**Background**
A consumer toy brand wants a dancing LED toy robot for children from three years, made under contract by a plastic-toy factory. It stands on two legs, slides into a split while lifting its arms, turns on the spot, and gets up again, with music, flashing lights and a lit rotor spinning on its head. The brand expects to sell 300,000 a year.

**Goals**
- One complete dance figure in less than 8 s, with at least two full turns in the split.
- The rotor turns at least 12 times a second, so that its lights blur into rings, and is harmless to a finger.
- Lights in face, chest, both hands and rotor.
- A child will hold, force and block the limbs. Each must bear a twist of 0.34 N m, and the robot must dance again when let go.
- Factory price under 6 US dollars, without cells and box.

**Constraints**
- Standing: at most 245 mm high and 185 mm wide, and 100 mm deep with the rotor at any angle. Dancing: at most 245 mm across.
- At most 500 g with cells.
- 4.5 V from three AA cells (IEC LR6, up to 14.5 x 50.5 mm), and at most 3 W in normal running.
- An adult changes the cells with a screwdriver. No small part may come loose in doing so.
- Dry rooms; smooth, hard floors and tables.
- EN 71-1, ASTM F963 and IEC 62115, with their drop, pull and twist tests.
- The factory assembles by hand at benches, with simple hand tools and no adjusting of mechanisms. Its tools may have two side slides at most.

**Design reasoning**

**Getting down, turning and getting up**

The hard part is the standing up. The robot will weigh about 0.43 kg by my heaviest estimate, or 4.2 N, and it must lift itself on its own legs every few seconds.

To turn on the spot I could drive wheels in the feet, but then power has to cross two swinging hips. Instead I hang a rubber-rimmed cone between the legs. It sits 20.6 mm above the floor while the robot stands. When the legs have opened about 49 degrees, the robot lands on it. At the full 80 degrees the wheels are some 25 mm clear, and the cone turns the whole body. The feet need only free wheels, and the legs carry no wires.

A motor for each limb, or even one for the legs and one for the cone, would eat into the six dollars. One 130-size motor does it all. Four 10:40 spur stages give 256:1. From the last wheel, 32 face teeth drive a 12-tooth pinion on the cone's shaft, 96:1 in all. A further 10:37 stage turns a cam at 947:1. At 9,000 rpm the cone makes 94 rpm and the cam one turn in 6.3 s.

The cam moves a vertical slider 12 mm, and the slider works both hips and both shoulders, so nobody has to time the limbs on the line. A crank would be simpler, but it has no rest at either end. It also moves fastest just where the load peaks. At touchdown the body rises 4.3 mm for each millimetre of slider, so the slider sees 4.2 x 4.3 = 18 N, and a 6 mm crank would need 105 mN m. The cam spreads the rise over 145 degrees and starts it gently, which needs about 65 mN m before friction and perhaps 100 with it. The motor's 0.6 mN m times 947, less half or more in the meshes, leaves about 250 mN m. A closed groove drives the slider both ways, without a return spring to work against.

The last stage has module 0.8, the others 0.5. At a peak of 0.5 N m its teeth carry 0.5 / 0.0148 = 34 N, and at the same diameter teeth of module 0.5 would be only five eighths as thick.

**When a child holds on**

A clutch between motor and cam is the obvious protection, but it fails in the dwells: there the groove runs square to the push, so a forced leg never turns the cam. I put the release after the cam. The follower is an acetal piece with two sprung prongs whose noses lie in notches of the slider. Their upper flanks are at 70 degrees and the lower ones at 30, because lifting loads one and opening the other. I estimate release at 33 to 53 N in lifting and 27 to 42 N in opening, depending on friction. The noses click back within the next turn of the cam.

The cone needs protection too, since it stops dead as it lands. A ratchet would pass too little torque while it clicks. Four bowed acetal leaves press shoes inside the cone's 25 mm drum, with about 1.9 N each: 4 x 1.9 x 0.25 x 12.5 = 24 mN m. With the mass at a radius of about 40 mm, the inertia is 0.0007 kg m², so the robot reaches speed in about 0.3 s. The leaves will relax, perhaps to 10 mN m, and then it takes about 0.7 s.

**A lit rotor on a crowded head**

Driving the rotor from the torso would run a shaft through the neck, where ten leads must pass. A second, slower motor goes in the head. Direct drive at 3,800 rpm would put the blade tips at 17 m/s, so a round belt from a 9.6 to a 36 mm pulley brings the rotor down to about 1,010 rpm and 4.6 m/s. A stalled motor gives at most 3.6 x 3.75 = 13.5 mN m at the rotor, or 0.31 N at a blade tip 43.5 mm out, and a resettable fuse then cuts it back.

Cells inside the rotor would be small enough to swallow. Its lamps are fed instead through the steel shaft and a brass slip ring, each with a bronze brush.

**Cells, balance and leads**

The three cells lie crosswise, one above another at 15.2 mm, in the back. The gearbox fills the space in front. Cells of 69 g at 23 mm behind the axis alone shift the balance by 69 x 23 / 430 = 3.7 mm, and I estimate 4.5 mm in all.

The switch cuts everything. The main board hangs on the rotor's frame in the head, where six keyed sockets can be reached with the back of the head off. Clips and a shelf keep the leads away from slider, pulley and belt. Each hand's leads pass over the shoulder's pivot and hang in a loop, so the swing does not pull on them.

**What 300,000 a year makes of the pieces**

At this volume nearly everything plastic is injection moulded. Shells part front from back, so the tools open straight and nearly all the shell screws go in from behind, out of sight. The head and torso are ABS with 2 mm walls, the limbs 1.7 mm. The lenses, hands and rotor are clear blue polycarbonate, which takes knocks. The gears are acetal. The gearbox is nylon, 1.5 mm thick, because the steel shafts run straight in it. The slider is glass-filled PBT, for stiffness.

The price shows in the repeats: three compound gears are one piece, and one pair of hand halves and one pair of sole halves serve both sides, turned over. Gear shafts are headed from wire with a collar, so each fixed gear is pressed to a stop without measuring. Hip and shoulder pins are cut steel tube round the shell's own screws. Motors, speaker, switch, lamps, belt, axles, connectors and 40 screws are bought.

Limbs, gearbox and back are built as units. Shoulders, limbs and gearbox are laid in the front of the torso, and the back closes over them. The face goes on the neck, the leads are plugged in, and the back of the head shuts. The battery door comes last, with a waisted screw meant to stay hanging in it.

**Against the brief**

- Figure under 8 s: met, 6.3 s.
- Two turns in the split: met by calculation, if all the time on the cone counts. That is about 150 degrees of the cam, which is 150/360 x 947/96 = 4.1 turns of the cone, or about three and a half once a relaxed clutch has brought it up to speed. With the legs fully open, 45 degrees of the cam, it is only 1.2: a miss if the brand counts those alone, and that dwell must then grow to 73 degrees.
- Rotor at 12 turns a second: met, about 17. The stalled push at the tip is at most 0.31 N; a finger in the moving blades is to be tested.
- Lights: met in face, chest and both hands. The rotor has its board and feed, but its lamps aren't in the model yet and must be added to that board.
- Twist of 0.34 N m: to be tested. The arm lever bends at about 16 MPa, but the release depends on friction. Dancing again after a block is to be tested with it.
- Price: not costed; mouldings, bought parts and bench time must be priced before release. The single dance motor, the shared pieces and the stops serve it.
- Size: met. It is 220 mm high, about 165 wide, 87 deep with the rotor turned fore and aft, and about 219 across with the arms up, against 245, 185, 100 and 245.
- Mass: met. I plan for 390 g, and my heaviest estimate is about 430, of 500 allowed.
- Cells and power: met; 4.5 V x 0.55 A = 2.5 W, of 3. Cells of 14.5 x 50.5 mm fit the 15.2 pitch and leave each spring 4.4 mm.
- Cell change: by one captive screw and a latch. The screw hangs in a hole that its own thread has cut, so turning it further may free it; a test must rule that out, or it needs a retaining ring.
- Dry, hard floors: met only as asked. The round heels between the wheels clear the floor by 0.6 mm, so carpet will stop it.
- Standards and drops: to be tested, the rotor above all.
- Bench assembly and tools: met. Gears go to stops, the cam sets the timing, and no tool has more than two slides.

Two weak spots stay open. The feet are narrow: the rear wheels end 15.4 mm behind the axis, so with the balance 4.5 mm back the robot tips backward at about 6 degrees. The brand has yet to say if that will do; if not, the boots must be deeper and the wheels further apart. And the cone's clutch weakens with age, which costs part of a turn; the leaves' creep must be measured, and the leaves thickened if it costs more.

design.py (build123d, millimetres) builds the pieces and their assembly, and ends with product, the parts list, where each made piece names the folder of its shop programs. Its other words: bodies: what moves as one, the first standing still; joins: how the copies of a body hold; joints: a tree, each at 0 in the pose drawn; couples: gears, screws, belts and cables; followers: pushed along until they touch; cables: drawn only; order: each copy with the way it comes from, and how far; show: about six seconds of the product at work; bends: pressed aside as the other moves; limbs: a latch, tab or flap that bends as part of its piece; yearly: how many are made in a year; spec: the ratings, loads, sizes and flows of such a product; drives: what moves each axis. Part 1 of 4:

FILE: design.py
"""Dancing LED toy robot: one motor spins it on a cone and works legs and arms through a cam, a second turns the lit rotor.

Pieces that part front from back are built facing +Z (x to the robot's left, y up, z forward) and stood up by FRONT.
Limbs are built for the left side about their pivots. Rotor, crown, cone and their fittings are built upright.
"""

from functools import cache
from math import acos, asin, atan2, cos, degrees, hypot, pi, radians, sin, sqrt, tan

from build123d import *


FRONT = Rot(90, 0, 0)
LEFT, RIGHT = 1, -1
FORE, AFT = 1, -1

# Moulding
WALL, LIMB_WALL, CASE_WALL = 2.0, 1.7, 1.5
DRAFT, RIB_DRAFT = 1.0, 0.6
GROOVE_W, GROOVE_DEPTH = 0.5, 0.5  # panel lines: width at the seam, from which they widen by their draft
PLAY, LEAD_IN = 0.1, 0.3
LENS_PROUD, LENS_FLANGE, LENS_BACK = 0.3, 2.5, 3.3
FACET_PITCH, FACET_HEIGHT = 5.6, 1.0
STAKE_D, STAKE_HEAD_D, STAKE_HEAD = 2.0, 3.4, 1.0

# Tapping screws by diameter: boss, pilot, clearance hole, well, tube round the well, floor under the head
SMALL, LARGE = 2, 2.6
BOSS_D = {SMALL: 4.0, LARGE: 5.2}
PILOT_D = {SMALL: 1.6, LARGE: 2.05}
CLEAR_D = {SMALL: 2.3, LARGE: 2.9}
WELL_D = {SMALL: 4.2, LARGE: 5.3}
TUBE_D = {SMALL: 6.4, LARGE: 7.7}
FLOOR = {SMALL: 1.4, LARGE: 1.6}
SPIGOT = 0.8

# Head, about its centre
HEAD_HEIGHT = 161
HEAD_R, HEAD_END_R, HEAD_END = 36.3, 17.7, 54
HEAD_ARC = (HEAD_END**2 + (HEAD_R - HEAD_END_R) ** 2) / (2 * (HEAD_R - HEAD_END_R))
NECK_HEIGHT = 126.5
HEAD_FLOOR = NECK_HEIGHT + PLAY - HEAD_HEIGHT
COLLAR = (23.5, 15)
HEAD_SCREWS = [(s * x, y) for x, y in ((44, -14), (28, 24.6)) for s in (1, -1)]
HEAD_DIMPLES = [(35, 0), (-35, 0), (0, 19)]
VISOR_HALF = [(0, -13.9, 45), (37.4, -6, 0.6), (38.3, 8.7, 0.6), (27, 16.8, 0.4), (23, 11.7, 0.4), (0, 16.2, 110)]
VISOR_STAKES = [(s * x, y) for x, y in ((41, 1.5), (12, 16.4), (12, -14.4)) for s in (1, -1)]
BROW = [(39.5, 27.2), (23.3, 18), (0, 20.6)]
CHEEK = [(16.6, -10), (23.9, -30.5)]
MOUTH = [(20.7, -22.8), (0, -27.9)]
GRILLE_D, GRILLE_RINGS = 2.3, ((1, 0), (6, 5.7), (12, 11.3))
CROWN_HALF_W, CROWN_FORE, CROWN_AFT = 23.5, 20, 13
CROWN_TONGUE, CROWN_REACH, CROWN_LEDGE_X = 16, {FORE: CROWN_FORE + 1.4, AFT: CROWN_AFT + 2.2}, 10
EAR_NECK_R, EAR_OUT, EAR_GROOVE = 13, 62.5, (-WALL - 0.3, 0.2)
SPEAKER_D, SPEAKER_SEAT = 29, 29

# Rotor, about the seam of its halves
ROTOR_HEIGHT = 206
ROTOR_SPAN, BLADE_W, BLADE_T = 87, 11, 2.1
HUB_R, DOME_H, DOME_PIP, HUB_DEPTH, ROTOR_WALL = 11.7, 13.6, (5, 0.4), 4.5, 1.3
STUB_L, STUB_T, STUB_OUT, STUB_UP = 16, 4.4, 17.7, 6.2
STEM_D = 7
ROTOR_SCREW_Y = 7
STRIP_L, STRIP_W, STRIP_T, RING_LEAD_X = 79, 6, 0.8, 3.2

# Rotor drive, heights from the head's centre
DECK_TOP, DECK_T = -8.5, 2
HEAD_MOTOR_X = 30
BELT_Z, BELT_D, SMALL_PULLEY, LARGE_PULLEY, BELT_GROOVE = -13.5, 1.2, 9.6, 36, 40
GUARD_R, GUARD_GAP = 22, 48  # skirt round the large pulley, open so many degrees each way for the belt
ROTOR_SHAFT_FOOT, ROTOR_SHAFT_TIP, ROTOR_FOOT_D, ROTOR_SHAFT_D, ROTOR_KEY, ROTOR_KEY_D = -16.5, 46.5, 1.6, 2.8, 4, 4.8
RING_Z, RING_D, RING_WALL, RING_L = 18, 8, 0.8, 16.5
ROTOR_CLIP, ROTOR_CLIP_TOP = (1.5, 4, 0.4), DECK_TOP - DECK_T - 0.3  # DIN 6799: groove, outside, thickness
BEARING_TOP = DECK_TOP + 5
MOTOR_KEEPER_X = HEAD_MOTOR_X + 5.3
FRAME_TAB, FRAME_SCREWS = 17, [(22.5, -19.5), (-22.5, -19.5)]
FRAME_RESTS = [(-17, 15.2, BELT_Z - 3, DECK_TOP + 3), (HEAD_MOTOR_X, 12.8, DECK_TOP - DECK_T, DECK_TOP - 0.5)]  # ribs in the back of the head: x, depth of the notch's floor, height of the seat, top
REST_T, REST_FOOT, REST_REACH, REST_LEAD_IN = 1, -22, 4.5, 1
VISOR_LAMP_Z = 1.5
BRUSH_T, BRUSH_REACH, BRUSH_PRESS, BRUSH_ANGLE, BRUSH_FREE = 0.2, 15, 0.1, 12, 6  # the leaf is bent 6 degrees, 1.2 mm, further than it sits, and presses with 0.4 N
BRUSH_BEND, BRUSH_KNEE, BRUSH_TAG, BRUSH_FOOT_W, BRUSH_LEAF = 1, 3.5, 4.5, 4.4, (14, 2.2)
BRUSH_SEATS = [(1, RING_Z + 2, RING_D / 2), (-1, 1, ROTOR_SHAFT_D / 2)]  # side, height of the screw, radius that it bears on
TOWER_W, TOWER_T = 4.4, 5

# Main board, upright on the rotor's frame, its sockets toward the back of the head
BOARD_CENTRE, BOARD_SIZE, BOARD_SEAT, BOARD_HOLES, BOARD_REST = (-33.5, 5), (28, 26, 1.6), 3, ((-11.3, -10.3), (11.3, -10.3)), (-11.5, 10.5)
LEAD_HOLE, BOARD_HOLE_D = 0.9, 2.2
PIN_PITCH, PIN_HOLE, SOCKET_H, PLUG_H = 2, 0.75, 6, 8  # JST PH
SOCKETS = {"speaker": ((-6, 8.6), 2), "right hand": ((-9.5, 1.2), 2), "left hand": ((9.5, 1.2), 2),
           "supply": ((-6.5, -6.2), 3), "gearbox": ((6, -6.2), 4), "rotor": ((5.5, 8.6), 6)}  # place on the board, ways

# Leads, and the clips that keep them from all that moves
WIRE_D, WIRE_PITCH = 0.8, 0.85
HEAD_CLIPS, SPEAKER_CLIP, DECK_CLIPS = [(-11, -23.5), (-27.5, -23.5)], (-20, 0, -24.5), [(4, 13, 0), (-8, -2, 90)]
CHEST_CLIP, ELBOW_CLIP, CASE_CLIP = (18, 117.5, 9), (20.4, -19.2, 1.4), (-4, 108, 11)
BAY_CLIPS, LEAD_SHELF = [(-9, 72), (-17, 100), (-17, 114), (24, 116)], (-8, 8, 121.2, 122.4)

# Torso. Rows: height, half width, depth of the flank, crease x, crease depth, depth on the centre line
TORSO_ROWS = {
    FORE: [(59.5, 38.4, 13, 24, 27, 30), (66.5, 43.6, 15, 27, 31.5, 35.5), (78, 43.4, 15, 26, 32, 36.6), (92, 42.2, 14.5, 24, 31.6, 36.7), (105, 40.2, 13.5, 22.5, 30.2, 35),
           (113, 37.2, 11, 21.2, 28, 32.2), (119, 34, 8.5, 20, 24.8, 28.4), (123.5, 30.4, 7.5, 18.8, 20.8, 23.3), (NECK_HEIGHT, 27, 7, 17.6, 15.5, 17.2)],
    AFT: [(59.5, 38.4, 13.5, 28.5, 28.6, 32), (66.5, 43.6, 15.5, 33, 31.8, 35.6), (78, 43.4, 15.5, 33, 32.1, 36.1), (92, 42.2, 15, 32.8, 32.2, 36.3), (105, 40.2, 14.5, 32.6, 32, 35.8),
          (113, 37.2, 14, 32.2, 31, 34.3), (119, 34, 13, 31.2, 27.9, 30.7), (123.5, 30.4, 11.5, 27.6, 22.8, 25), (NECK_HEIGHT, 27, 9, 23.6, 16.5, 18.2)],
}
CHEST_SECTIONS = 16
PELVIS = ([(-22.5, 45.4, 7), (22.5, 45.4, 7), (33, 72, 3), (-33, 72, 3)], [(-13.5, 57.6, 4), (13.5, 57.6, 4), (20, 68, 2), (-20, 68, 2)])
PELVIS_DEPTH, BULGE_R = {FORE: 27.4, AFT: 29.6}, 13.3
CROTCH_BOTTOM = 41
CROTCH = ([(-13.3, CROTCH_BOTTOM, 2), (13.3, CROTCH_BOTTOM, 2), (13.3, 62, 2), (-13.3, 62, 2)], [(-8, 54, 2), (8, 54, 2), (8, 59.5, 2), (-8, 59.5, 2)], 22)
NECK, NECK_FLANGE, NECK_BORE = (16.5, 8.7), (19.5, 11.3), (14.7, 6.9)
NECK_SCREWS = [(17.2, 132.3), (-17.2, 132.3)]
LENS_HALF = [(0, 80.2, 130), (19.2, 82.1, 1.5), (29.3, 92.8, 0.8), (24.4, 103, 22), (19, 110.6, 1.2), (0, 112.4, 130)]
LENS_STAKES = [(s * 11, y) for y in (78.4, 114.1) for s in (1, -1)]
BUTTON_D, BUTTON_PITCH, BUTTON_HEIGHT, BUTTON_EDGE = 6, 13, 74.5, 0.4
BUTTONS = [((k - 1.5) * BUTTON_PITCH, BUTTON_HEIGHT) for k in range(4)]
BUTTON_STRIP, BUTTON_STAKES = (-23.5, 23.5, 70.2, 75.4), [(s * BUTTON_PITCH, 72.8) for s in (1, -1)]
FLANK_LINES = (90.8, 94.2)

# Battery bay and door
CELL_D, CELL_L, CELL_PITCH, CELL_DEPTH = 14.3, 50.3, 15.2, 23  # AA, IEC LR6
CELL_HEIGHTS = [93.4 + k * CELL_PITCH for k in (-1, 0, 1)]
CELL_PLUS = (-1, 1, -1)
BAY_HALF_W, BAY_BOTTOM, BAY_TOP, BAY_FLOOR = 28.5, 70.2, 116.6, 15.6
CONTACT_T, CONTACT_W, CONTACT_X, PIP_D, PIP_H = 0.4, 10, 27.9, 1.9, 0.9
BAY_WALL, CONTACT_RIB, TAIL_W, TAIL_BEND, TAIL_FOLD = 1.6, 1.4, 3, 0.3, 2.1
DOOR = [(-31.4, 66.8, 2.5), (31.4, 66.8, 2.5), (30.2, 111, 30), (28.8, 119.8, 2), (-28.8, 119.8, 2), (-30.2, 111, 30)]
DOOR_BOTTOM, DOOR_TOP = DOOR[0][1], DOOR[3][1]
DOOR_T, DOOR_TABS = 1.6, (-13, 13)
DOOR_SCREW, EAR_SEAT, DOOR_EAR_T = (-15.6, 62.3), 31.4, 2
CAPTIVE_THREAD, CAPTIVE_WAIST = 5, 1.9  # of the door's screw
LATCH_X, LATCH_W, LATCH_SILL, LATCH_CATCH, LATCH_FOOT, LATCH_TIP = 15.2, 8, 60.4, 29.4, -19.5, -33.5
SWITCH_HEIGHT, SWITCH_FACE, SWITCH_SEAT, SWITCH_TRAVEL, SWITCH_HOLES = 56, 33, 27, 4, 7.5

# Shoulders and arms
SHOULDER, BALL_R, BALL_WALL, SLEEVE_DROP = (39.5, 116.5), 9.8, 1.6, 15
SLEEVE_CUT, SLEEVE_CUT_ANGLE, SLEEVE_PEG, SLEEVE_PEG_D, SLEEVE_TAB = 6.6, 29.5, 11, 2.6, (7.6, 9.2)
ARM_RANGE, ARM_SPARE, LEVER_T, CUP_GAP = 60, (0.7, 1.9), 2, 0.5  # spare: degrees from each end of the range to its stop
UPPER_ARM = ([(2.7, -13.1, 0.8), (7.1, -20, 18), (12.4, -25.8, 1.6), (25.8, -11.7, 1.6), (20.6, -2.9, 22), (11.9, 6.8, 0.8), (8.9, -4.1, 9.4)],
             [(6.8, -10.9, 0.8), (9.7, -16.7, 10), (14.3, -21.2, 1.6), (21.4, -13.8, 1.6), (17.6, -6.5, 12), (12.2, -0.6, 0.8), (10.6, -4.9, 8)], 10)
FOREARM = ([(13.6, -27.2, 1.5), (17.3, -36.3, 11), (25.4, -41.1, 2), (37.9, -35.2, 3), (36.2, -22.7, 30), (29.6, -10.1, 1.5)],
           [(18.7, -24.5, 1.6), (21.5, -32.1, 7), (26.8, -38.2, 1.8), (33.3, -35.3, 2), (31.8, -25, 16), (26.9, -15.6, 1.4)], 11)
ELBOW = ([(9.6, -19.8, 1), (19.6, -29.3, 1), (30.9, -17.4, 1), (20.8, -7.9, 1)], [(13.4, -18.2, 0.8), (21.3, -25.7, 0.8), (27, -19, 0.8), (19.3, -11.8, 0.8)], 8.6)
ARM_SCREWS = [(15.2, -11.2), (26.3, -28.3)]
WRIST, WRIST_ANGLE = (31.4, -38.2), 25.5
WRIST_NECK, WRIST_FLANGE = (3.2, 4.8), (4.0, 5.8)  # half width and half depth
# The hand, about the wrist: x across, -y toward the fingers
HAND_WALL, HAND_LAMP_Y = 1.3, 0.4
PALM = ([(-5.6, -0.2, 0.6), (-7.6, -5.5, 2), (-3.6, -10, 1), (5.6, -13.4, 1), (7.2, -11.6, 0.8), (7.2, -5.4, 5), (5, -0.2, 0.6)],
        [(-3.4, -1.8, 0.6), (-4.6, -5, 1.5), (-2.2, -7.6, 0.8), (4, -10, 0.8), (5.2, -9.2, 0.6), (5.2, -5.4, 3), (3.4, -1.8, 0.6)], 9.6)
HAND_PLATE = ([(3, -0.3, 0.5), (4, -12.3, 0.6), (8.4, -11.9, 0.8), (8.6, -5.4, 9), (6, -0.3, 0.6)], 7)
MIDDLE_FINGER = ([(0.6, -8.6, 0.6), (-0.4, -12.4, 1), (-7.6, -18.4, 1), (-5.9, -21.7, 1.4), (-3, -21.8, 1.4), (5.4, -16.6, 1.6), (7, -9.6, 0.6)], 3)
OUTER_FINGER = ([(-0.6, -6.6, 0.6), (-1, -11.8, 1), (-7, -16.6, 1.2), (-4.2, -20.2, 1.4), (4, -15.4, 1.6), (5.4, -7.6, 0.6)], 8.6)
THUMB = ([(-6, -4, 0.6), (-10, -10.8, 1.3), (-6.7, -12.6, 1.3), (-2.2, -7.2, 0.6)], 4.4)

# Hips and legs
HIP, LEG_RANGE, LEG_SPARE, KNEE_ANGLE = (25.5, 59), 80, 2.4, 19.5
HIPS = [(hand * HIP[0], HIP[1]) for hand in (LEFT, RIGHT)]
CORE_T, CORE_W, CORE_U, HIP_HUB = 2, 10, -1.5, 3.8
CORE_RIB_W, CORE_RIB_T = 2.4, 5.5
KNEE_TOP, KNEE_BOTTOM, KNEE_U, KNEE_OVAL = 25.3, 28.8, -2.6, (11.4, 10.8)
THIGH = ([(-11.1, -15.3, 1), (-8.9, -25.4, 6), (-6.2, -28.85, 1.2), (17, -20.6, 1.5), (17.4, -11.2, 2), (12, -7.4, 0.8), (6.9, -13.2, 13.9)],
         [(-2, -16, 0.8), (-0.9, -21.5, 3), (0.6, -24.6, 1), (9.2, -21.5, 1), (10.6, -14.6, 1.5), (9.6, -12.8, 0.6), (7, -15, 8)], 12.8)
THIGH_SCREWS = [(13.2, -15.6), (-4, -23.4)]
THIGH_PEG = 20.5
BOOT = ([(-4.9, -32.45, 1.2), (-4.6, -58.7, 10), (45.2, -57.6, 3), (41.4, -41.4, 8), (30.4, -39, 0.6), (18.9, -24, 1.2)],
        [(2.8, -31.5, 1), (-2.6, -56.7, 8), (28, -55.8, 2), (25.4, -48.4, 4), (20.6, -44.6, 0.6), (10.4, -28.8, 1)], 12.2)
BOOT_FLARE = (0, -0.12)
TOE_STEP = 0.5
ANKLE, ANKLE_R, ANKLE_DEPTH, ANKLE_DOME = (15.9, -44), 8.6, 19.2, (4.3, 1.8)
TOE_CAP = [(8.4, -61, 0), (50, -61, 0), (50, -32, 0), (36, -36.6, 0), (22, -42.9, 0), (14.6, -50, 0)]
AXLE, WHEEL_R, WHEEL_W, WHEEL_IN, WHEEL_RIBS, AXLE_L = (5.5, -48.5), 10.5, 4, 11.4, 48, 34
BOOT_SCREW, TOE_SCREW, TOE_PEG = (7.5, -33.2), (27.5, -51), (21, -43.4)
SOLE_PLAN = [(13.8, 0, 0), (14.4, 15, 1), (30, 13.6, 14), (42.2, 4.6, 6), (42.4, 0, 0)]
SOLE_BOTTOM, SOLE_T = -57.8, 1.8

# Cone
CONE_TOP, CONE_H, CONE_R, CONE_TOP_R, GRIP_H = 40.3, 18.3, 18.3, 8.6, 1.4
SPIN_D, SPIN_FOOT, SPIN_HEAD, SPIN_SEAT_D, SPIN_TIP_D = 3, 24, (5.4, 1), 3.4, 2.4
SPIN_CLIP = (2.3, 6, 0.6)  # DIN 6799
DRIVER_D, DRIVER_H, LEAF_T, LEAF_GAP, LEAF_ANGLE = 6.4, 4, 1.5, 0.5, 76
DRUM_R, DRUM_WALL, DRUM_MOUTH, DRUM_ROOT, DRUM_TOP, DRUM_RELIEF = 12.5, 1, 1.5, 5.7, 7.6, 0.5
SHOE_D, SHOE_LEAD_IN, SHOE_PRESS = 2.7, 1.2, 0.5  # the drum bends each leaf in by SHOE_PRESS

# Gearing: module 0.5, and 0.8 in the last stage
MODULE, LAST_MODULE, SHIFT, BACKLASH = 0.5, 0.8, 0.3, 0.12
PINION_Z, WHEEL_Z, CROWN_Z, SPIN_Z, LAST_Z, CAM_GEAR_Z = 10, 40, 32, 12, 10, 37
STAGE = WHEEL_Z / PINION_Z
CAM_RATIO = STAGE**4 * CAM_GEAR_Z / LAST_Z  # the cone branches off at 96:1
STAGE_CD, CAM_CD = MODULE * (PINION_Z + WHEEL_Z) / 2, LAST_MODULE * (LAST_Z + CAM_GEAR_Z) / 2
GEAR_W, GEAR_STEP, GEAR_GAP, CROWN_FACE, CROWN_BACK = 2.5, 4.6, 0.15, 3.65, -1.5
GEAR_H, GEAR_SEATS = GEAR_STEP + GEAR_GAP + GEAR_W, [CROWN_FACE - GEAR_GAP + layer * GEAR_STEP for layer in range(3)]
SHAFT_D, PRESS, RUN_BORE, SHAFT_COLLAR, SHAFT_STUB = 2, 0.02, 2.15, (3, 0.8), 4
GEAR_SHAFT_FOOT, GEAR_SHAFT_TOP = GEAR_SEATS[0] - SHAFT_COLLAR[1] - SHAFT_STUB, GEAR_SEATS[2] + GEAR_H + SHAFT_COLLAR[1] + SHAFT_STUB
LONG_SHAFT_FOOT = -3.6
CAM_AXIS = (8, 97.5)
CROWN_AXIS = (0, CAM_AXIS[1] - sqrt(CAM_CD**2 - CAM_AXIS[0] ** 2))
THIRD_ANGLE, FIRST_ANGLE, MOTOR_ANGLE = -2, 153, 193
THIRD_AXIS = (STAGE_CD * cos(radians(THIRD_ANGLE)), CROWN_AXIS[1] + STAGE_CD * sin(radians(THIRD_ANGLE)))
FIRST_AXIS = (STAGE_CD * cos(radians(FIRST_ANGLE)), CROWN_AXIS[1] + STAGE_CD * sin(radians(FIRST_ANGLE)))
MOTOR_AXIS = (FIRST_AXIS[0] + STAGE_CD * cos(radians(MOTOR_ANGLE)), FIRST_AXIS[1] + STAGE_CD * sin(radians(MOTOR_ANGLE)))
SPIN_PINION_FOOT, SPIN_PINION_W = CROWN_AXIS[1] - 10.6, 3.8

# 130-size motor
MOTOR_D, MOTOR_FLATS, MOTOR_L, MOTOR_BOSS, MOTOR_SHAFT, MOTOR_TAGS = 20.4, 15.4, 25.1, (6.15, 1.6), 8, 7.6
MOTOR_RPM, HEAD_MOTOR_RPM = 9000, 3800  # under load, on the 4 V of part-used cells
MOTOR_FACE, MOTOR_PINION_Z, PINION_CAP_D = 15.5, GEAR_SEATS[2] + GEAR_STEP, 3.6

# Gearbox
CASE_FRONT, CASE_BACK, CAM_GEAR_ROOF, SNOUT_FOOT, SNOUT_HALF_W = 23, 3.8, 5, 47.8, 5.5
CASE_SCREWS = [(7.4, 52.5), (-7.4, 52.5), (27.8, 73.6), (-16.5, 105)]
CASE_MOUNTS, MOUNT_RIBS = [(34.3, 97), (-30, 69.2)], [[(34.3, 89), (34.3, 103), (43, 97)], [(-26, 60)]]  # posts in the chest, and where their ribs run to
EAR_T, EAR_D, DOWEL_D, DOWEL_H = 1.8, 6.4, 3.9, 1
SNOUT_SEAT_X, FUNNEL_D = 3.6, 5.2
CHEST_LAMP = (0, 94, 27.2)

# Cam, follower and slider
STROKE, CAM_LOW, CAM_PIN_D, CAM_T, CAM_GROOVE = 12, 6.8, 3.6, 3.9, 2.6
CAM_LIFT = STROKE + 0.15  # with the play of the groove and the forks
FEET_DOWN = 7.6  # the slider's place just before the wheels touch the floor
CAM_TIMING = [(110, CAM_LIFT), (45, CAM_LIFT), (45, FEET_DOWN), (145, 0), (15, 0)]  # degrees, and the slider's place after: opening, split, lowering the feet, rising, standing
CAM_R = CAM_LOW + CAM_LIFT + CAM_PIN_D / 2 + 1.45
CAM_BOSS, CAM_SQUARE, CAM_TIP = 8, 5.4, 8
CAM_GEAR_BACK, CAM_GEAR_W, CAM_HUB, CAM_JOURNALS = -1.8, 3.7, 10.2, {FORE: 9, AFT: 10}
FOLLOWER_X, FOLLOWER_W, FOLLOWER_BAR, PRONG_L, PRONG_W, CROOK_R, DETENT_H = 5, 14.6, 5, 13.8, (4.2, 2.2), 2.8, 1.1
DETENT_FLANKS = (70, 30)  # degrees from the slider's way: the upper flank, which lifts the robot, and the lower, which opens the limbs
NOTCH_PLAY = 0.04
SLIDER_FACE, SLIDER_T, SLIDER_SPINE, SLIDER_RAILS, RAIL_W = -4, 2.2, (-10, 19), ((53, 95.5), (72, 95.5)), 2.4
BRIDGE_T, HIP_POCKET = 2, 2.8
ARM_BAR = [(26, -8, 1.5), (28, -5.9, 0.5), (28, 4.7, 0.5), (26, 6.1, 1), (23.5, 6.1, 1), (20.5, 3.2, 1)]
ARM_FORK, FORK_Z = [(25.8, -4.7, 0.4), (35.9, -4.7, 2), (35.9, 3.9, 2), (29.2, 3.9, 0.4), (28.5, 4.9, 0.4), (25.8, 4.9, 0.4)], (-2.3, -4.8)
CAM_FACE = SLIDER_FACE - SLIDER_T - 0.3
ARM_PIN_D, LEG_PIN_D, HIP_LEVER_END, HIP_LEVER_ANGLE = 3.2, 3.6, 5.6, 43
HIP_LEVER = STROKE / (sin(radians(HIP_LEVER_ANGLE)) + sin(radians(LEG_RANGE - HIP_LEVER_ANGLE)))
HIP_LEVER_PIN = (-HIP_LEVER * cos(radians(HIP_LEVER_ANGLE)), HIP_LEVER * sin(radians(HIP_LEVER_ANGLE)))
ARM_LEVER_PIN = (-STROKE / sin(radians(ARM_RANGE)), 0)
HIP_PIN, SHOULDER_PIN = (4, 0.6, 10), (3.2, 0.5, 6)  # hollow steel pins round the screws: diameter, wall, length


# ---------------------------------------------------------------- outlines and drafted solids


def polar(radius, angle, about=(0, 0)):
    return about[0] + radius * cos(radians(angle)), about[1] + radius * sin(radians(angle))


def turned(corners, angle, to=(0, 0)):
    c, s = cos(radians(angle)), sin(radians(angle))
    return [(to[0] + x * c - y * s, to[1] + x * s + y * c, *rest) for x, y, *rest in corners]


def both_sides(half):
    """A symmetric outline from its half at x >= 0."""
    return half + [(-x, *rest) for x, *rest in reversed(half) if x]


def oblong(x0, x1, y0, y1, r=0):
    (x0, x1), (y0, y1) = sorted((x0, x1)), sorted((y0, y1))
    return [(x0, y0, r), (x1, y0, r), (x1, y1, r), (x0, y1, r)]


def inset(corners, by):
    """An anticlockwise outline of corners (x, y, radius) with every edge moved inward."""
    moved = []
    for before, (x, y, r), after in zip(corners[-1:] + corners[:-1], corners, corners[1:] + corners[:1]):
        a, b = Vector(x - before[0], y - before[1]).normalized(), Vector(after[0] - x, after[1] - y).normalized()
        step = Vector(-a.Y - b.Y, a.X + b.X) * (by / (1 + a.dot(b)))
        moved.append((x + step.X, y + step.Y, r and max(r - by * (1 if a.cross(b).Z > 0 else -1), 0.3)))
    return moved


def rounded_wire(corners):
    """A closed wire of lines and arcs round corners (x, y, z, radius) that lie in one plane."""
    points, count = [Vector(c[:3]) for c in corners], len(corners)
    sides = [points[(k + 1) % count] - points[k] for k in range(count)]
    turns = [radians(sides[k - 1].get_angle(sides[k])) for k in range(count)]
    wanted = [c[3] * tan(turn / 2) for c, turn in zip(corners, turns)]
    room = [min(1, 0.94 * sides[k].length / (wanted[k] + wanted[(k + 1) % count] + 1e-9)) for k in range(count)]
    backs = [wanted[k] * min(room[k - 1], room[k]) for k in range(count)]
    ends = [(p - sides[k - 1].normalized() * backs[k], p + sides[k].normalized() * backs[k]) for k, p in enumerate(points)]
    edges = []
    for k, (start, end) in enumerate(ends):
        if backs[k]:
            edges.append(Edge.make_tangent_arc(start, sides[k - 1], end))
        edges.append(Edge.make_line(end, ends[(k + 1) % count][0]))
    return Wire(edges)


def outline(corners, z=0):
    return Face(rounded_wire([(x, y, z, r) for x, y, r in corners]))


def slab(corners, z0, z1, draft=RIB_DRAFT):
    """A prism with its outline at z0, drafted toward z1; a negative draft widens it."""
    if not draft:
        return Solid.extrude(outline(corners, z0), (0, 0, z1 - z0))
    far = inset(corners, abs(z1 - z0) * tan(radians(draft)))
    return Solid.make_loft([outline(corners, z0).outer_wire(), outline(far, z1).outer_wire()], ruled=True)


def brick(x0, x1, y0, y1, z0, z1, r=0, draft=RIB_DRAFT):
    return slab(oblong(x0, x1, y0, y1, r), z0, z1, draft)


def peg(at, d, z0, z1, draft=RIB_DRAFT):
    """A round pin of diameter d at z0 that narrows toward z1."""
    base = Plane((at[0], at[1], z0), x_dir=(1, 0, 0), z_dir=(0, 0, z1 - z0))
    if not draft:
        return Solid.make_cylinder(d / 2, abs(z1 - z0), base)
    return Solid.make_cone(d / 2, d / 2 - abs(z1 - z0) * tan(radians(draft)), abs(z1 - z0), base)


def post(at, d, tip, root):
    """A round post of diameter d at its tip that widens toward its root."""
    return peg(at, d, tip, root, -RIB_DRAFT)


def bore(at, d, mouth, end, lead_in=LEAD_IN, angle=30):
    """A plain hole with a lead-in at its mouth."""
    way = 1 if end > mouth else -1
    return peg(at, d, mouth, end, 0) + peg(at, d, mouth + way * lead_in, mouth, -angle)


def pointed(at, d, root, tip):
    """A pin of diameter d at its root, with a lead-in at its tip."""
    start = tip - (LEAD_IN + 0.1) * (1 if tip > root else -1)
    return peg(at, d, root, start) + peg(at, d - 2 * abs(start - root) * tan(radians(RIB_DRAFT)), start, tip, 40)


def rod(start, end, d):
    way = Vector(end) - Vector(start)
    return Solid.make_cylinder(d / 2, way.length, Plane(start, z_dir=way))


def spun(corners):
    """A profile of corners (radius, z, corner radius) revolved about Z."""
    return Solid.revolve(Face(rounded_wire([(r, 0, z, rest[0] if rest else 0) for r, z, *rest in corners])), 360, Axis.Z)


def bar(a, b, width):
    """The corners of a bar from a to b."""
    return turned(oblong(0, hypot(b[0] - a[0], b[1] - a[1]), -width / 2, width / 2), degrees(atan2(b[1] - a[1], b[0] - a[0])), a)


def wire_clip(at, angle, tip, root, deep, wide=1):
    """A rib with a slot in its tip. The slot grips leads that run at that angle, so many deep and wide."""
    way, gap = 1 if root > tip else -1, wide * WIRE_PITCH + 0.05
    rib = slab(turned(oblong(-0.7, 0.7, -gap / 2 - 1.3, gap / 2 + 1.3), angle, at), tip, root, -RIB_DRAFT)
    return rib - slab(turned(oblong(-2, 2, -gap / 2, gap / 2), angle, at), tip + way * (deep * WIRE_PITCH + 0.7), tip - way * 0.1, -RIB_DRAFT)


def oval(axes, y0, y1, side):
    """Half an upright elliptical prism, its ends drafted."""
    section = Face(Wire([Edge.make_ellipse(*axes, Plane.XZ.offset(1 - y0))]))
    return Solid.extrude(section, (0, y1 - y0 + 2, 0)) & brick(-axes[0] - 1, axes[0] + 1, y0, y1, 0, side * (axes[1] + 1))


def pillow(rim, face, depth, wall=0, side=FORE, flare=(0, 0)):
    """Half a cushion: the outline rim on the parting, rounding over to the flat face at depth. With wall, the room inside it."""
    rim, face, last = inset(rim, wall), inset(face, 0.45 * wall), radians(84)
    sections = []
    for angle in (last * k / 5 for k in range(6)):
        rise = sin(angle) / sin(last)
        blend = 0.2 * rise + 0.8 * (1 - cos(angle)) / (1 - cos(last))
        corners = [[a + (b - a) * blend for a, b in zip(p, q)] for p, q in zip(rim, face)]
        sections.append(rounded_wire([(x, y, side * rise * (depth - wall + flare[0] * x + flare[1] * y), r) for x, y, r in corners]))
    return Solid.make_loft(sections)


def united(solids):
    return solids[0].fuse(*solids[1:])


def surface_at(body, at, side):
    """The outermost point of a body over (x, y), and its normal there."""
    return max(body.find_intersection_points(Axis((at[0], at[1], 0), (0, 0, side))), key=lambda hit: hit[0].Z * side)


def line_cutter(points, side, reach=45):
    """A drafted blade for a panel line through two points, or along the arc through three."""
    path, sections = Edge.make_line(*points) if len(points) == 2 else Edge.make_three_point_arc(*points), []
    for z in (0, reach):
        spread = z * tan(radians(RIB_DRAFT))
        banks = [[path @ t + (path % t) * (2 * t - 1) * spread + (path % t).cross(Vector(0, 0, s * (GROOVE_W / 2 + spread))) + (0, 0, side * z) for t in (0, 0.5, 1)] for s in (1, -1)]
        edges = [Edge.make_line(b[0], b[2]) if len(points) == 2 else Edge.make_three_point_arc(*b) for b in (banks[0], banks[1][::-1])]
        sections.append(Wire([edges[0], Edge.make_line(banks[0][2], banks[1][2]), edges[1], Edge.make_line(banks[1][0], banks[0][0])]))
    return Solid.make_loft(sections, ruled=True)


def across(point):
    return -point[0], point[1]


def mirrored(shape, hand):
    return shape if hand == LEFT else shape.mirror(Plane.YZ)


def screw_seat(size, web=0):
    """The z under the head of a screw that draws two halves together, over a web of that half thickness."""
    return -web - SPIGOT - FLOOR[size]


def screw_features(at, size, side, room, web=0):
    """What a half shell gains and loses at a screw: in front a boss with a pilot hole, behind a well that takes its tip."""
    depth, tip = abs(surface_at(room, at, side)[0].Z), -web - SPIGOT
    if side == AFT:
        return ([post(at, TUBE_D[size], -web, -depth - 12)],
                [peg(at, BOSS_D[size] + PLAY, tip, 0.5, 0), peg(at, CLEAR_D[size], 0, tip - 2, 0), post(at, WELL_D[size], screw_seat(size, web), -50)])
    shoulder = [post(at, BOSS_D[size] + 1.8, web, depth + 12)] if web else []
    return [post(at, BOSS_D[size], tip, web + 1 if web else depth + 12), *shoulder], [peg(at, PILOT_D[size], tip, min(depth - 0.6, tip + 10 * PILOT_D[size]))]


def all_screw_features(screws, side, room):
    features = [screw_features(at, size, side, room, web) for at, size, web in screws]
    return [s for gains, _ in features for s in gains], [s for _, losses in features for s in losses]


def lens_facets(window, inner):
    """Low four-sided points in staggered rows on the inside of a lens."""
    field, half, points = outline(inset(window, 1.2 + 0.45 * FACET_PITCH)), FACET_PITCH / 2, []
    middle = field.center()
    for at in ((i * half, middle.Y + j * half) for i in range(-14, 15) for j in range(-6, 7) if (i + j) % 2 == 0):
        if field.is_inside((*at, 0)):
            spot, normal = surface_at(inner, at, FORE)
            normal *= 1 if normal.Z > 0 else -1
            base = Plane(spot + normal * 0.12, x_dir=Vector(0, 1, 0).cross(normal), z_dir=-normal)
            diamond = rounded_wire([(*polar(half - 0.12, 90 * k), 0, 0) for k in range(4)])
            points.append(base * Solid.make_loft([diamond, Vertex(0, 0, FACET_HEIGHT)], ruled=True))
    return points


def lens(body, window, stakes):
    """A faceted pane that fills a window from inside, with a flange and eyes for the stakes."""
    with BuildPart() as part:
        add(slab(inset(window, PLAY), 0, 45) & body(-LENS_PROUD))
        add(united([slab(inset(window, -LENS_FLANGE), 0, 45, 0), *[peg(at, STAKE_D + 2.6, 0, 45, 0) for at in stakes]]) & body(WALL + PLAY))
        add(body(LENS_BACK), mode=Mode.SUBTRACT)
        add(slab(inset(window, 1.3), 0, 45) & body(WALL - 0.3), mode=Mode.SUBTRACT)
        add([peg(at, STAKE_D + 0.2, 0, 45, 0) for at in stakes], mode=Mode.SUBTRACT)
        add(lens_facets(window, body(WALL - 0.3)))
    return part.part


def stakes_for(body, stakes, staked):
    """Studs that pass the eyes of a lens: upset behind its flange, or standing long as moulded."""
    studs = []
    for at in stakes:
        root, back = (surface_at(body(depth), at, FORE)[0].Z for depth in (WALL / 2, LENS_BACK))
        if staked:
            head = (peg(at, STAKE_HEAD_D, back - 4, root, 0) & body(LENS_BACK + 0.02)) - body(LENS_BACK + STAKE_HEAD)
            studs.append(head + post(at, STAKE_D, back - 0.7, root))
        else:
            studs.append(post(at, STAKE_D - 0.05, back - 1.15 * STAKE_HEAD * (STAKE_HEAD_D / STAKE_D) ** 2, root))
    return studs


# ---------------------------------------------------------------- head

VISOR = both_sides(VISOR_HALF)
CROWN = [(-CROWN_HALF_W, 0, 0), (-CROWN_HALF_W + 1.5, -CROWN_FORE + 1.2, 5), (0, -CROWN_FORE - 0.8, 90), (CROWN_HALF_W - 1.5, -CROWN_FORE + 1.2, 5),
         (CROWN_HALF_W, 0, 0), (CROWN_HALF_W - 1, CROWN_AFT, 5), (-CROWN_HALF_W + 1, CROWN_AFT, 5)]


@cache
def barrel(depth=0, turn=180):
    """The head's barrel, that far under its skin, swept from +Y toward +Z."""
    end, arc = HEAD_END + 2, HEAD_ARC - depth
    rim = HEAD_R - HEAD_ARC + sqrt(arc**2 - end**2)
    profile = Wire([Edge.make_three_point_arc((-end, rim), (0, HEAD_R - depth), (end, rim)), *Wire.make_polygon([(end, rim), (end, 0), (-end, 0), (-end, rim)], close=False).edges()])
    return Solid.revolve(Face(profile), turn, Axis.X)


@cache
def head_body(depth, side):
    shell = barrel(depth) if side == FORE else barrel(depth).rotate(Axis.X, 180)
    collar = oval([a - depth for a in COLLAR], HEAD_FLOOR - 2, -24, side)
    return (shell + collar) & brick(depth - HEAD_END, HEAD_END - depth, HEAD_FLOOR + 0.9 * depth, 40, 0, side * 40)


def head_notches(side):
    """Openings on the seam for crown, ears and neck."""
    crown = Solid.extrude(outline(inset(CROWN, -PLAY), 22), (0, 0, 20)).rotate(Axis.X, -90) & brick(-40, 40, 23, 41, 0, side * 30)
    ears = [rod((s * (HEAD_END - 4), 0, 0), (s * (HEAD_END + 1), 0, 0), 2 * (EAR_NECK_R + PLAY)) & brick(s * (HEAD_END - 3), s * (HEAD_END + 0.8), -20, 20, 0, side * 20) for s in (1, -1)]
    return [crown, *ears, oval([a + PLAY for a in NECK], HEAD_FLOOR - 1, HEAD_FLOOR + 4, side)]


def head_lines(side):
    brow = [BROW[:2], [across(p) for p in BROW[:2]], [(BROW[1][0] + 0.3, BROW[1][1]), BROW[2], (-BROW[1][0] - 0.3, BROW[1][1])]]
    if side == AFT:
        brow = [[(x, y + 4 * (abs(x) < 30)) for x, y in line] for line in brow]
    face = [CHEEK, [across(p) for p in CHEEK], [*MOUTH, across(MOUTH[0])]] if side == FORE else []
    return united([line_cutter(line, side) for line in brow + face]) - head_body(GROOVE_DEPTH, side)


def crown_ledges(side):
    """Two ribs that carry the crown plate's tongue."""
    radius = HEAD_R - HEAD_ARC + sqrt((HEAD_ARC - LENS_BACK) ** 2 - (CROWN_LEDGE_X + 0.6) ** 2)
    top = sqrt(radius**2 - CROWN_REACH[side] ** 2) - PLAY
    return [brick(s * CROWN_LEDGE_X - 0.6, s * CROWN_LEDGE_X + 0.6, top - 3, top, side * (CROWN_REACH[side] - 1.1), side * 32, 0, -RIB_DRAFT) for s in (1, -1)]


def motor_keeper(side):
    """A rib over the head motor's end, which keeps it in its pocket."""
    return brick(MOTOR_KEEPER_X - 0.6, MOTOR_KEEPER_X + 0.6, DECK_TOP + MOTOR_L + 0.3, 32, side * 0.5, side * 30, 0, -RIB_DRAFT)


def frame_rest(x, depth, seat, top):
    """A rib that carries the rear of the rotor's frame, in a notch with a lead-in."""
    tip, notch = REST_REACH - depth, oblong(x - 2, x + 2, seat - PLAY, DECK_TOP + PLAY)
    rib = brick(x - REST_T / 2, x + REST_T / 2, REST_FOOT, top, tip, -34, 0, -RIB_DRAFT)
    return rib - slab(notch, -depth, tip, -RIB_DRAFT) - slab(notch, tip - REST_LEAD_IN, tip, -45)


def on_board(place):
    return BOARD_CENTRE[0] + place[0], BOARD_CENTRE[1] + place[1]


def grille():
    return [polar(radius, 90 + 360 * k / count) for count, radius in GRILLE_RINGS for k in range(count)]


def make_head_front(staked=True):
    gains, losses = all_screw_features([(at, LARGE, 0) for at in HEAD_SCREWS], FORE, head_body(WALL, FORE))
    with BuildPart() as part:
        add(head_body(0, FORE))
        add(head_lines(FORE), mode=Mode.SUBTRACT)
        add(head_body(WALL, FORE), mode=Mode.SUBTRACT)
        frame_bosses = [post(at, BOSS_D[SMALL], FRAME_TAB + WALL, 40) for at in FRAME_SCREWS]
        board_rest = post(on_board(BOARD_REST), 3, BOARD_SEAT + BOARD_SIZE[2] + PLAY, 30)
        clips = [wire_clip(at, 0, 0, 34, 4, 3) for at in HEAD_CLIPS]
        add([boss & barrel(WALL / 2, 360) for boss in [*gains, *frame_bosses, board_rest, *clips, *crown_ledges(FORE), motor_keeper(FORE)]])
        add([*losses, *[peg(at, PILOT_D[SMALL], FRAME_TAB + WALL, FRAME_TAB + WALL + 4.6) for at in FRAME_SCREWS]], mode=Mode.SUBTRACT)
        add([*head_notches(FORE), slab(VISOR, 0, 45)], mode=Mode.SUBTRACT)
        add(stakes_for(barrel, VISOR_STAKES, staked))
    return part.part


def make_head_rear():
    gains, losses = all_screw_features([(at, LARGE, 0) for at in HEAD_SCREWS], AFT, head_body(WALL, AFT))
    with BuildPart() as part:
        add(head_body(0, AFT))
        add(head_lines(AFT), mode=Mode.SUBTRACT)
        add(head_body(WALL, AFT), mode=Mode.SUBTRACT)
        # Rib ring that seats the speaker
        ring = peg((0, 0), SPEAKER_D + 2.8, 2.5 - SPEAKER_SEAT, -40, -1.5) - peg((0, 0), SPEAKER_D + 0.1, -SPEAKER_SEAT, -20, -1.5) - peg((0, 0), SPEAKER_D - 1.6, -26, -41, 1.5)
        clips = [wire_clip(SPEAKER_CLIP[:2], 0, SPEAKER_CLIP[2], -36, 2), *[brick(x - 0.7, x + 0.7, y - 2.6, y + 2.6, -PLAY, -34, 0, -RIB_DRAFT) for x, y in HEAD_CLIPS]]  # the plain ribs shut the front's clips
        add([boss & head_body(WALL / 2, AFT) for boss in [*gains, ring, *clips, *crown_ledges(AFT), motor_keeper(AFT), *[frame_rest(*rest) for rest in FRAME_RESTS]]])
        add([*losses, *head_notches(AFT)], mode=Mode.SUBTRACT)
        with BuildSketch(Plane.XY.offset(-SPEAKER_SEAT)):
            with Locations(grille()):
                Circle(GRILLE_D / 2)
        extrude(amount=-10, mode=Mode.SUBTRACT)
        for at in HEAD_DIMPLES:
            spot, normal = surface_at(head_body(0, AFT), at, AFT)
            with Locations(spot + normal * (3.5 if normal.Z < 0 else -3.5)):
                Sphere(4, mode=Mode.SUBTRACT)
    return part.part


def make_visor():
    return lens(barrel, VISOR, VISOR_STAKES)


def make_ear():
    """Along its axis, z measured from the head's end."""
    out, (inner, outer) = EAR_OUT - HEAD_END, EAR_GROOVE
    with BuildPart() as part:
        add(spun([(0, out - 0.3), (10, out - 0.3), (10.6, out), (13, out, 1.4), (14.6, 3, 0.8), (HEAD_END_R - 0.2, 1.2, 0.5), (HEAD_END_R - 0.1, outer),
                  (EAR_NECK_R, PLAY), (EAR_NECK_R, inner), (EAR_NECK_R + 1.6, inner - 0.05), (EAR_NECK_R + 1.6, inner - 1.4),
                  (EAR_NECK_R - 1.5, inner - 1.4), (EAR_NECK_R - 1.8, out - 2.1, 1), (0, out - 2.1)]))
    return part.part


def make_crown():
    with BuildPart() as part:
        add(slab(inset(CROWN, -0.1), 20, 40) & barrel(-PLAY))
        # Tongues under the head's rim
        add(brick(-CROWN_TONGUE, CROWN_TONGUE, -CROWN_REACH[FORE], CROWN_REACH[AFT], 20, 40, 2) & barrel(WALL + PLAY))
        add(barrel(LENS_BACK), mode=Mode.SUBTRACT)
        add(slab(inset(CROWN, 2.6), 20, 40) & barrel(WALL - 0.2), mode=Mode.SUBTRACT)
        # Upper bearing of the rotor, in which the slip ring runs
        add(post((0, 0), RING_D + 3.2, HEAD_R - 5, HEAD_R - 1))
        add(bore((0, 0), RING_D + 0.2, HEAD_R - 5, HEAD_R + 1), mode=Mode.SUBTRACT)
    return part.part


# ---------------------------------------------------------------- rotor and its drive

STEM_FOOT, STEM_LAND = HEAD_HEIGHT + RING_Z - ROTOR_HEIGHT, 2.8
STEM_SHOULDER, HUB_FLOOR = STEM_FOOT + RING_L, ROTOR_WALL + 0.2 - HUB_DEPTH
ROTOR_GROOVE = (ROTOR_CLIP_TOP - ROTOR_CLIP[2], ROTOR_CLIP_TOP + PLAY)
ROTOR_KEY_Z = ROTOR_HEIGHT - HEAD_HEIGHT + HUB_FLOOR, ROTOR_HEIGHT - HEAD_HEIGHT - STRIP_T
# Diameter and upper end of each step: the pulley's seat, the journal, the body, the square head, the board's spigot
ROTOR_STEPS = [(ROTOR_FOOT_D, BELT_Z + 1.4), (SHAFT_D, BEARING_TOP + PLAY / 2), (ROTOR_SHAFT_D, ROTOR_KEY_Z[0]), (ROTOR_KEY_D, ROTOR_KEY_Z[1]), (SHAFT_D, ROTOR_SHAFT_TIP)]


def blades(side):
    """One half of both blades, thickening toward the hub."""
    tip, root = ROTOR_SPAN / 2, HUB_DEPTH - 0.5 if side == AFT else BLADE_T + 1.1
    plan = pillow(oblong(-tip, tip, -BLADE_W / 2, BLADE_W / 2, 4), oblong(1.3 - tip, tip - 1.3, 1.3 - BLADE_W / 2, BLADE_W / 2 - 1.3, 2.8), BLADE_T, 0, side)
    roots = []
    for s in (1, -1):
        rows = [(8.4, BLADE_W / 2 + 2.2, root), (15, BLADE_W / 2 + 0.5, (root + 2 * BLADE_T) / 3 + 0.15), (24, BLADE_W / 2 - 0.5, BLADE_T - 0.2)]
        roots.append(Solid.make_loft([rounded_wire([(s * x, -w, 0, 0), (s * x, w, 0, 0), (s * x, w - 0.5, side * h, 1.4), (s * x, 0.5 - w, side * h, 1.4)]) for x, w, h in rows], ruled=True))
    return [plan, *roots]


def dome(depth):
    r, h = HUB_R - depth, DOME_H - depth
    return spun([(0, 0), (r, 0), (r - 0.6, h - 1.5, r - 1.7), (0, h)])

def stub(side):
    """A round-ended bar that stands out from the dome on a short wing."""
    y, r = side * (STUB_OUT - STUB_T / 2), STUB_T / 2
    sausage = spun([(0, -STUB_L / 2), (r, -STUB_L / 2, r - 0.2), (r, STUB_L / 2, r - 0.2), (0, STUB_L / 2)])
    wing = Plane((0, y, STUB_UP), x_dir=(1, 0, 0), z_dir=(0, -side, 0)) * brick(1.2 - STUB_L / 2, STUB_L / 2 - 1.2, 0.15 - r, r - 0.15, 0, 9.5, 1.6, -0.6)
    return Pos(0, y, STUB_UP) * Rot(0, 90, 0) * sausage + wing


def under_stubs():
    return brick(1.1 - STUB_L / 2, STUB_L / 2 - 1.1, 1 - STUB_OUT, STUB_OUT - 1, STUB_UP, 0, 0, -DRAFT)


def make_rotor_top():
    with BuildPart() as part:
        add([dome(0), *blades(FORE), stub(1), stub(-1)])
        add(spun([(0, DOME_H - 1), (DOME_PIP[0] / 2 + 0.4, DOME_H - 1), (DOME_PIP[0] / 2 - 0.7, DOME_H + DOME_PIP[1], 2), (0, DOME_H + DOME_PIP[1])]))
        add(peg((0, 0), 2 * HUB_R + 0.1, 0, STUB_UP - 1, -DRAFT) & under_stubs())  # drafted the other way under the stubs
        add([dome(ROTOR_WALL + 0.3), brick(-STRIP_L / 2 - 0.3, STRIP_L / 2 + 0.3, -STRIP_W / 2 + 0.4, STRIP_W / 2 - 0.4, 0, 1, 1)], mode=Mode.SUBTRACT)
        add([post((0, s * ROTOR_SCREW_Y), BOSS_D[SMALL], -SPIGOT, DOME_H) & (dome(0.8) + peg((0, 0), 20, 0.5, -2)) for s in (1, -1)])
        add(brick(-0.5, 0.5, -ROTOR_SCREW_Y, ROTOR_SCREW_Y, HEAD_HEIGHT + ROTOR_SHAFT_TIP - ROTOR_HEIGHT, DOME_H, 0, -RIB_DRAFT) & dome(0.8))  # bears on the shaft's tip
        add([peg((0, s * ROTOR_SCREW_Y), PILOT_D[SMALL], -SPIGOT, 6) for s in (1, -1)], mode=Mode.SUBTRACT)
    return part.part


def make_rotor_base():
    with BuildPart() as part:
        add([spun([(0, 0), (HUB_R, 0), (HUB_R - 0.7, -HUB_DEPTH, 1.2), (0, -HUB_DEPTH)]), *blades(AFT)])
        add([peg((x, y), 2.4, -1, -BLADE_T - 1.7, 8) for x in (-37, -29.5, 29.5, 37) for y in (-3.9, 3.9)])
        add([peg((0, 0), 2 * (HUB_R - ROTOR_WALL - 0.3), 0, HUB_FLOOR, 8), brick(-STRIP_L / 2 - PLAY, STRIP_L / 2 + PLAY, -STRIP_W / 2 - PLAY, STRIP_W / 2 + PLAY, 0, -STRIP_T, 1, 0)], mode=Mode.SUBTRACT)
        add(post((0, 0), STEM_D, STEM_SHOULDER, HUB_FLOOR - 0.5))
        # The slip ring's seat with three straight ribs that centre it, the screws' tubes, and a socket for the shaft's square head
        seat, key = RING_D / 2 - RING_WALL - 0.02, ROTOR_KEY / 2 + 0.02
        add(pointed((0, 0), 2 * seat - 0.04, STEM_SHOULDER, STEM_FOOT))
        ribs = [slab(turned(oblong(2, RING_D / 2, -0.1, 0.1), angle), STEM_FOOT, STEM_SHOULDER, -RIB_DRAFT) for angle in (60, 180, 300)]
        add([rib & spun([(0, STEM_SHOULDER), (seat, STEM_SHOULDER), (seat, STEM_FOOT + 1.5), (seat - 0.6, STEM_FOOT + 0.2), (0, STEM_FOOT + 0.2)]) for rib in ribs])
        add([post((0, s * ROTOR_SCREW_Y), TUBE_D[SMALL], -SPIGOT, HUB_FLOOR - 0.5) for s in (1, -1)])
        add(brick(-key - 1.2, key + 1.2, 2.5 - ROTOR_SCREW_Y, ROTOR_SCREW_Y - 2.5, -STRIP_T, HUB_FLOOR - 0.5, 0, -RIB_DRAFT))
        add([brick(-key, key, -key, key, HUB_FLOOR, 0, 0, -RIB_DRAFT), brick(0, 4, -0.6, 0.6, HUB_FLOOR, 0, 0, -RIB_DRAFT)], mode=Mode.SUBTRACT)
        for at in ((0, ROTOR_SCREW_Y), (0, -ROTOR_SCREW_Y)):
            add([peg(at, CLEAR_D[SMALL], 0, -3, 0), post(at, WELL_D[SMALL], screw_seat(SMALL), -HUB_DEPTH - 1)], mode=Mode.SUBTRACT)
        # Bore that narrows to a land on the shaft, and groove for the slip ring's lead
        land = STEM_FOOT + STEM_LAND
        add([peg((0, 0), ROTOR_SHAFT_D + 0.05, land, STEM_FOOT, 0), post((0, 0), ROTOR_SHAFT_D + 0.05, land, HUB_FLOOR), brick(2.2, 4, -0.5, 0.5, HUB_FLOOR + 0.2, STEM_FOOT, 0, -RIB_DRAFT)], mode=Mode.SUBTRACT)
    return part.part


def make_rotor_board():
    with BuildPart() as part:
        with BuildSketch():
            RectangleRounded(STRIP_L, STRIP_W, 1)
            Circle(SHAFT_D / 2 + 0.05, mode=Mode.SUBTRACT)
            with Locations((RING_LEAD_X, 0)):
                Circle(LEAD_HOLE / 2, mode=Mode.SUBTRACT)
        extrude(amount=STRIP_T)
    return part.part


def plain_shaft(d, length, lead_in):
    with BuildPart() as part:
        Cylinder(d / 2, length, align=(Align.CENTER, Align.CENTER, Align.MIN))
        chamfer(part.edges().filter_by(GeomType.CIRCLE), lead_in)
    return part.part


def shaft_profile(foot, steps):
    """The corners (radius, z) of a shaft that rises from foot in steps (diameter, upper end), with a lead-in at both ends."""
    corners, start = [], foot
    for d, end in steps:
        corners += [(d / 2, start), (d / 2, end)]
        start = end
    (low, _), (high, top) = corners[0], corners[-1]
    return [(0, foot), (low - LEAD_IN, foot), (low, foot + LEAD_IN), *corners[1:-1], (high, top - LEAD_IN), (high - LEAD_IN, top), (0, top)]


def plain_tube(d, wall, length):
    with BuildPart() as part:
        with BuildSketch():
            Circle(d / 2)
            Circle(d / 2 - wall, mode=Mode.SUBTRACT)
        extrude(amount=length)
    return part.part


def make_rotor_shaft():
    """Its square head turns the rotor, its body stands on the frame's bearing, and a clip under the deck takes a pull. Only the thin foot is knurled, so it passes every bore."""
    with BuildPart() as part:
        add(spun(shaft_profile(ROTOR_SHAFT_FOOT, ROTOR_STEPS)))
        with BuildSketch(Plane.XY.offset(ROTOR_KEY_Z[0])):
            Circle(ROTOR_KEY_D)
            Rectangle(ROTOR_KEY, ROTOR_KEY, mode=Mode.SUBTRACT)
        extrude(amount=ROTOR_KEY_Z[1] - ROTOR_KEY_Z[0], mode=Mode.SUBTRACT)
        add(spun(oblong(ROTOR_CLIP[0] / 2, SHAFT_D, *ROTOR_GROOVE)), mode=Mode.SUBTRACT)
    return part.part


def make_slip_ring():
    return plain_tube(RING_D, RING_WALL, RING_L)


def pulley_rim(pitch_d):
    """The V-groove of a pulley from its upper flange to its lower, about the belt's plane. The belt wedges in it, clear of the root."""
    half = radians(BELT_GROOVE / 2)
    flank = [(pitch_d / 2 + step, BELT_D / 2 / cos(half) + step * tan(half)) for step in (0.9, -0.9)]
    return [(flank[0][0], 1.8), *flank, *[(r, -z) for r, z in flank[::-1]], (flank[0][0], -1.8)]


def make_motor_pulley():
    """Pressed on until the shaft's end meets the floor of its bore."""
    floor = DECK_TOP - MOTOR_SHAFT - BELT_Z
    with BuildPart() as part:
        add(spun([(0, 1.8), *pulley_rim(SMALL_PULLEY), (2.3, -1.8), (2.2, floor - 1), (0, floor - 1)]))
        add(bore((0, 0), SHAFT_D - PRESS, 1.8, floor), mode=Mode.SUBTRACT)
    return part.part


def make_rotor_pulley():
    """Pressed on until the shaft's end meets the floor of its bore."""
    rim, hub, top, floor = LARGE_PULLEY / 2 - 2.4, 2.4, 1.2, ROTOR_SHAFT_FOOT - BELT_Z
    with BuildPart() as part:
        add(spun([(0, top), (hub, top), (hub + 0.1, 0.7), (rim - 0.1, 0.7), (rim, 1.8), *pulley_rim(LARGE_PULLEY),
                  (rim, -1.8), (rim - 0.1, -0.7), (hub + 0.1, -0.7), (hub, floor - 1), (0, floor - 1)]))
        add(bore((0, 0), ROTOR_FOOT_D - PRESS, top, floor), mode=Mode.SUBTRACT)
    return part.part


def motor_outline(grow=0):
    """The can's section, flats toward x."""
    with BuildSketch() as section:
        Circle(MOTOR_D / 2 + grow)
        Rectangle(MOTOR_FLATS + 2 * grow, 2 * MOTOR_D, mode=Mode.INTERSECT)
    return section.face()


def motor_pocket(at, grow, z0, z1, draft=RIB_DRAFT):
    half = MOTOR_FLATS / 2 + grow
    return peg(at, MOTOR_D + 2 * grow, z0, z1, draft) & brick(at[0] - half, at[0] + half, at[1] - MOTOR_D, at[1] + MOTOR_D, z0, z1, 0, draft)


def brush_face(side, radius):
    """The middle of the upright face that a brush is screwed to, so placed that its leaf bears on that radius."""
    lean = radians(BRUSH_ANGLE)
    return -side * BRUSH_REACH, -side * ((radius - BRUSH_PRESS) / cos(lean) + (BRUSH_REACH - BRUSH_KNEE) * tan(lean))


def tower(x, face, way, height):
    """A post on the deck for a level screw at that height. It stands that way from its face, which has no draft round the screw."""
    x0, x1, back, low, top = x - TOWER_W / 2, x + TOWER_W / 2, face + way * TOWER_T, height - TOWER_W / 2, height + TOWER_W / 2
    return brick(x0, x1, face + way * 0.1, back, top, DECK_TOP, 0, -RIB_DRAFT) + brick(x0 + 0.1, x1 - 0.1, face, face + way, top, max(low - 1, DECK_TOP), 0, 0)


def brush_tower(side, height, radius):
    """A tower with a ledge under the brush's foot, which keeps it from turning with its screw."""
    x, face = brush_face(side, radius)
    return tower(x, face, side, height) + brick(x - TOWER_W / 2, x + TOWER_W / 2, face - side, face + side, height - BRUSH_FOOT_W / 2, DECK_TOP, 0, -RIB_DRAFT)


def frame_holes():
    """Level holes for the lamp and the screws: x, height, diameter, and where they start and end from front to back."""
    tab, board = (-FRAME_TAB - WALL, -FRAME_TAB), -BOARD_SEAT - BOARD_SIZE[2]
    brushes = [(brush_face(side, radius), side, z) for side, z, radius in BRUSH_SEATS]
    return [(0, VISOR_LAMP_Z, 5.05, *tab), *[(x, z, CLEAR_D[SMALL], *tab) for x, z in FRAME_SCREWS],
            *[(*on_board(hole), PILOT_D[SMALL], board - TOWER_T, board) for hole in BOARD_HOLES],
            *[(x, z, PILOT_D[SMALL], *sorted((face, face + side * TOWER_T))) for (x, face), side, z in brushes]]


def make_rotor_frame():
    motor, under, front, end = (HEAD_MOTOR_X, 0), DECK_TOP - DECK_T, -FRAME_TAB - WALL, BOARD_CENTRE[0] - BOARD_SIZE[0] / 2
    with BuildPart() as part:
        with BuildSketch(Plane.XY.offset(under)):
            add(outline([(-26, front, 1), (26, front, 1), (39.8, -9.4, 3), (39.8, 8.6, 3), (34, 12.4, 6), (0, 12.4, 0), (0, -1, 0), (end, -1, 1), (end, -10.5, 1)]))
            Circle(GUARD_R + 0.1)
        extrude(amount=DECK_T)
        guard = peg((0, 0), 2 * GUARD_R, under, BELT_Z - 3) - post((0, 0), 2 * (GUARD_R - CASE_WALL), under, BELT_Z - 4)
        add(guard - slab([(-2, 0, 0), (*polar(40, -GUARD_GAP), 0), (*polar(40, GUARD_GAP), 0)], under, BELT_Z - 4, -RIB_DRAFT))
        add(motor_pocket(motor, CASE_WALL + PLAY, DECK_TOP, DECK_TOP + 11, DRAFT))
        add(motor_pocket(motor, 0.05, DECK_TOP, DECK_TOP + 12, -RIB_DRAFT), mode=Mode.SUBTRACT)
        add(post((0, 0), 5, BEARING_TOP, DECK_TOP))
        add([brush_tower(*seat) for seat in BRUSH_SEATS])
        add([tower(x, -BOARD_SEAT - BOARD_SIZE[2], -1, z) for x, z in map(on_board, BOARD_HOLES)])
        add([wire_clip((x, y), angle, DECK_TOP + 5, DECK_TOP, 3) for x, y, angle in DECK_CLIPS])
        add(brick(-4.5, 4.5, front, -FRAME_TAB, DECK_TOP, VISOR_LAMP_Z + 4.5))
        add([brick(x - 3, x + 3, front, -FRAME_TAB + 0.1, under, z - 3) for x, z in FRAME_SCREWS])
        add([bore(motor, MOTOR_BOSS[0] + 0.15, DECK_TOP, under), bore((0, 0), RUN_BORE, BEARING_TOP, under, angle=20)], mode=Mode.SUBTRACT)
        add([rod((x, start - 0.6, z), (x, stop + 0.6, z), d) for x, z, d, start, stop in frame_holes()], mode=Mode.SUBTRACT)
    return part.part


def brush_outline():
    """The strip before it is bent: a foot with a tag for the lead, and the narrower leaf toward +x."""
    foot, leaf, neck, tip = BRUSH_FOOT_W / 2, BRUSH_LEAF[1] / 2, BRUSH_KNEE - 1, BRUSH_KNEE + BRUSH_LEAF[0]
    half = [(-BRUSH_TAG, foot, 0.3), (neck, foot, 0.3), (neck, leaf, 0.3), (tip, leaf, 0.3)]
    return [(x, -y, r) for x, y, r in half] + half[::-1]
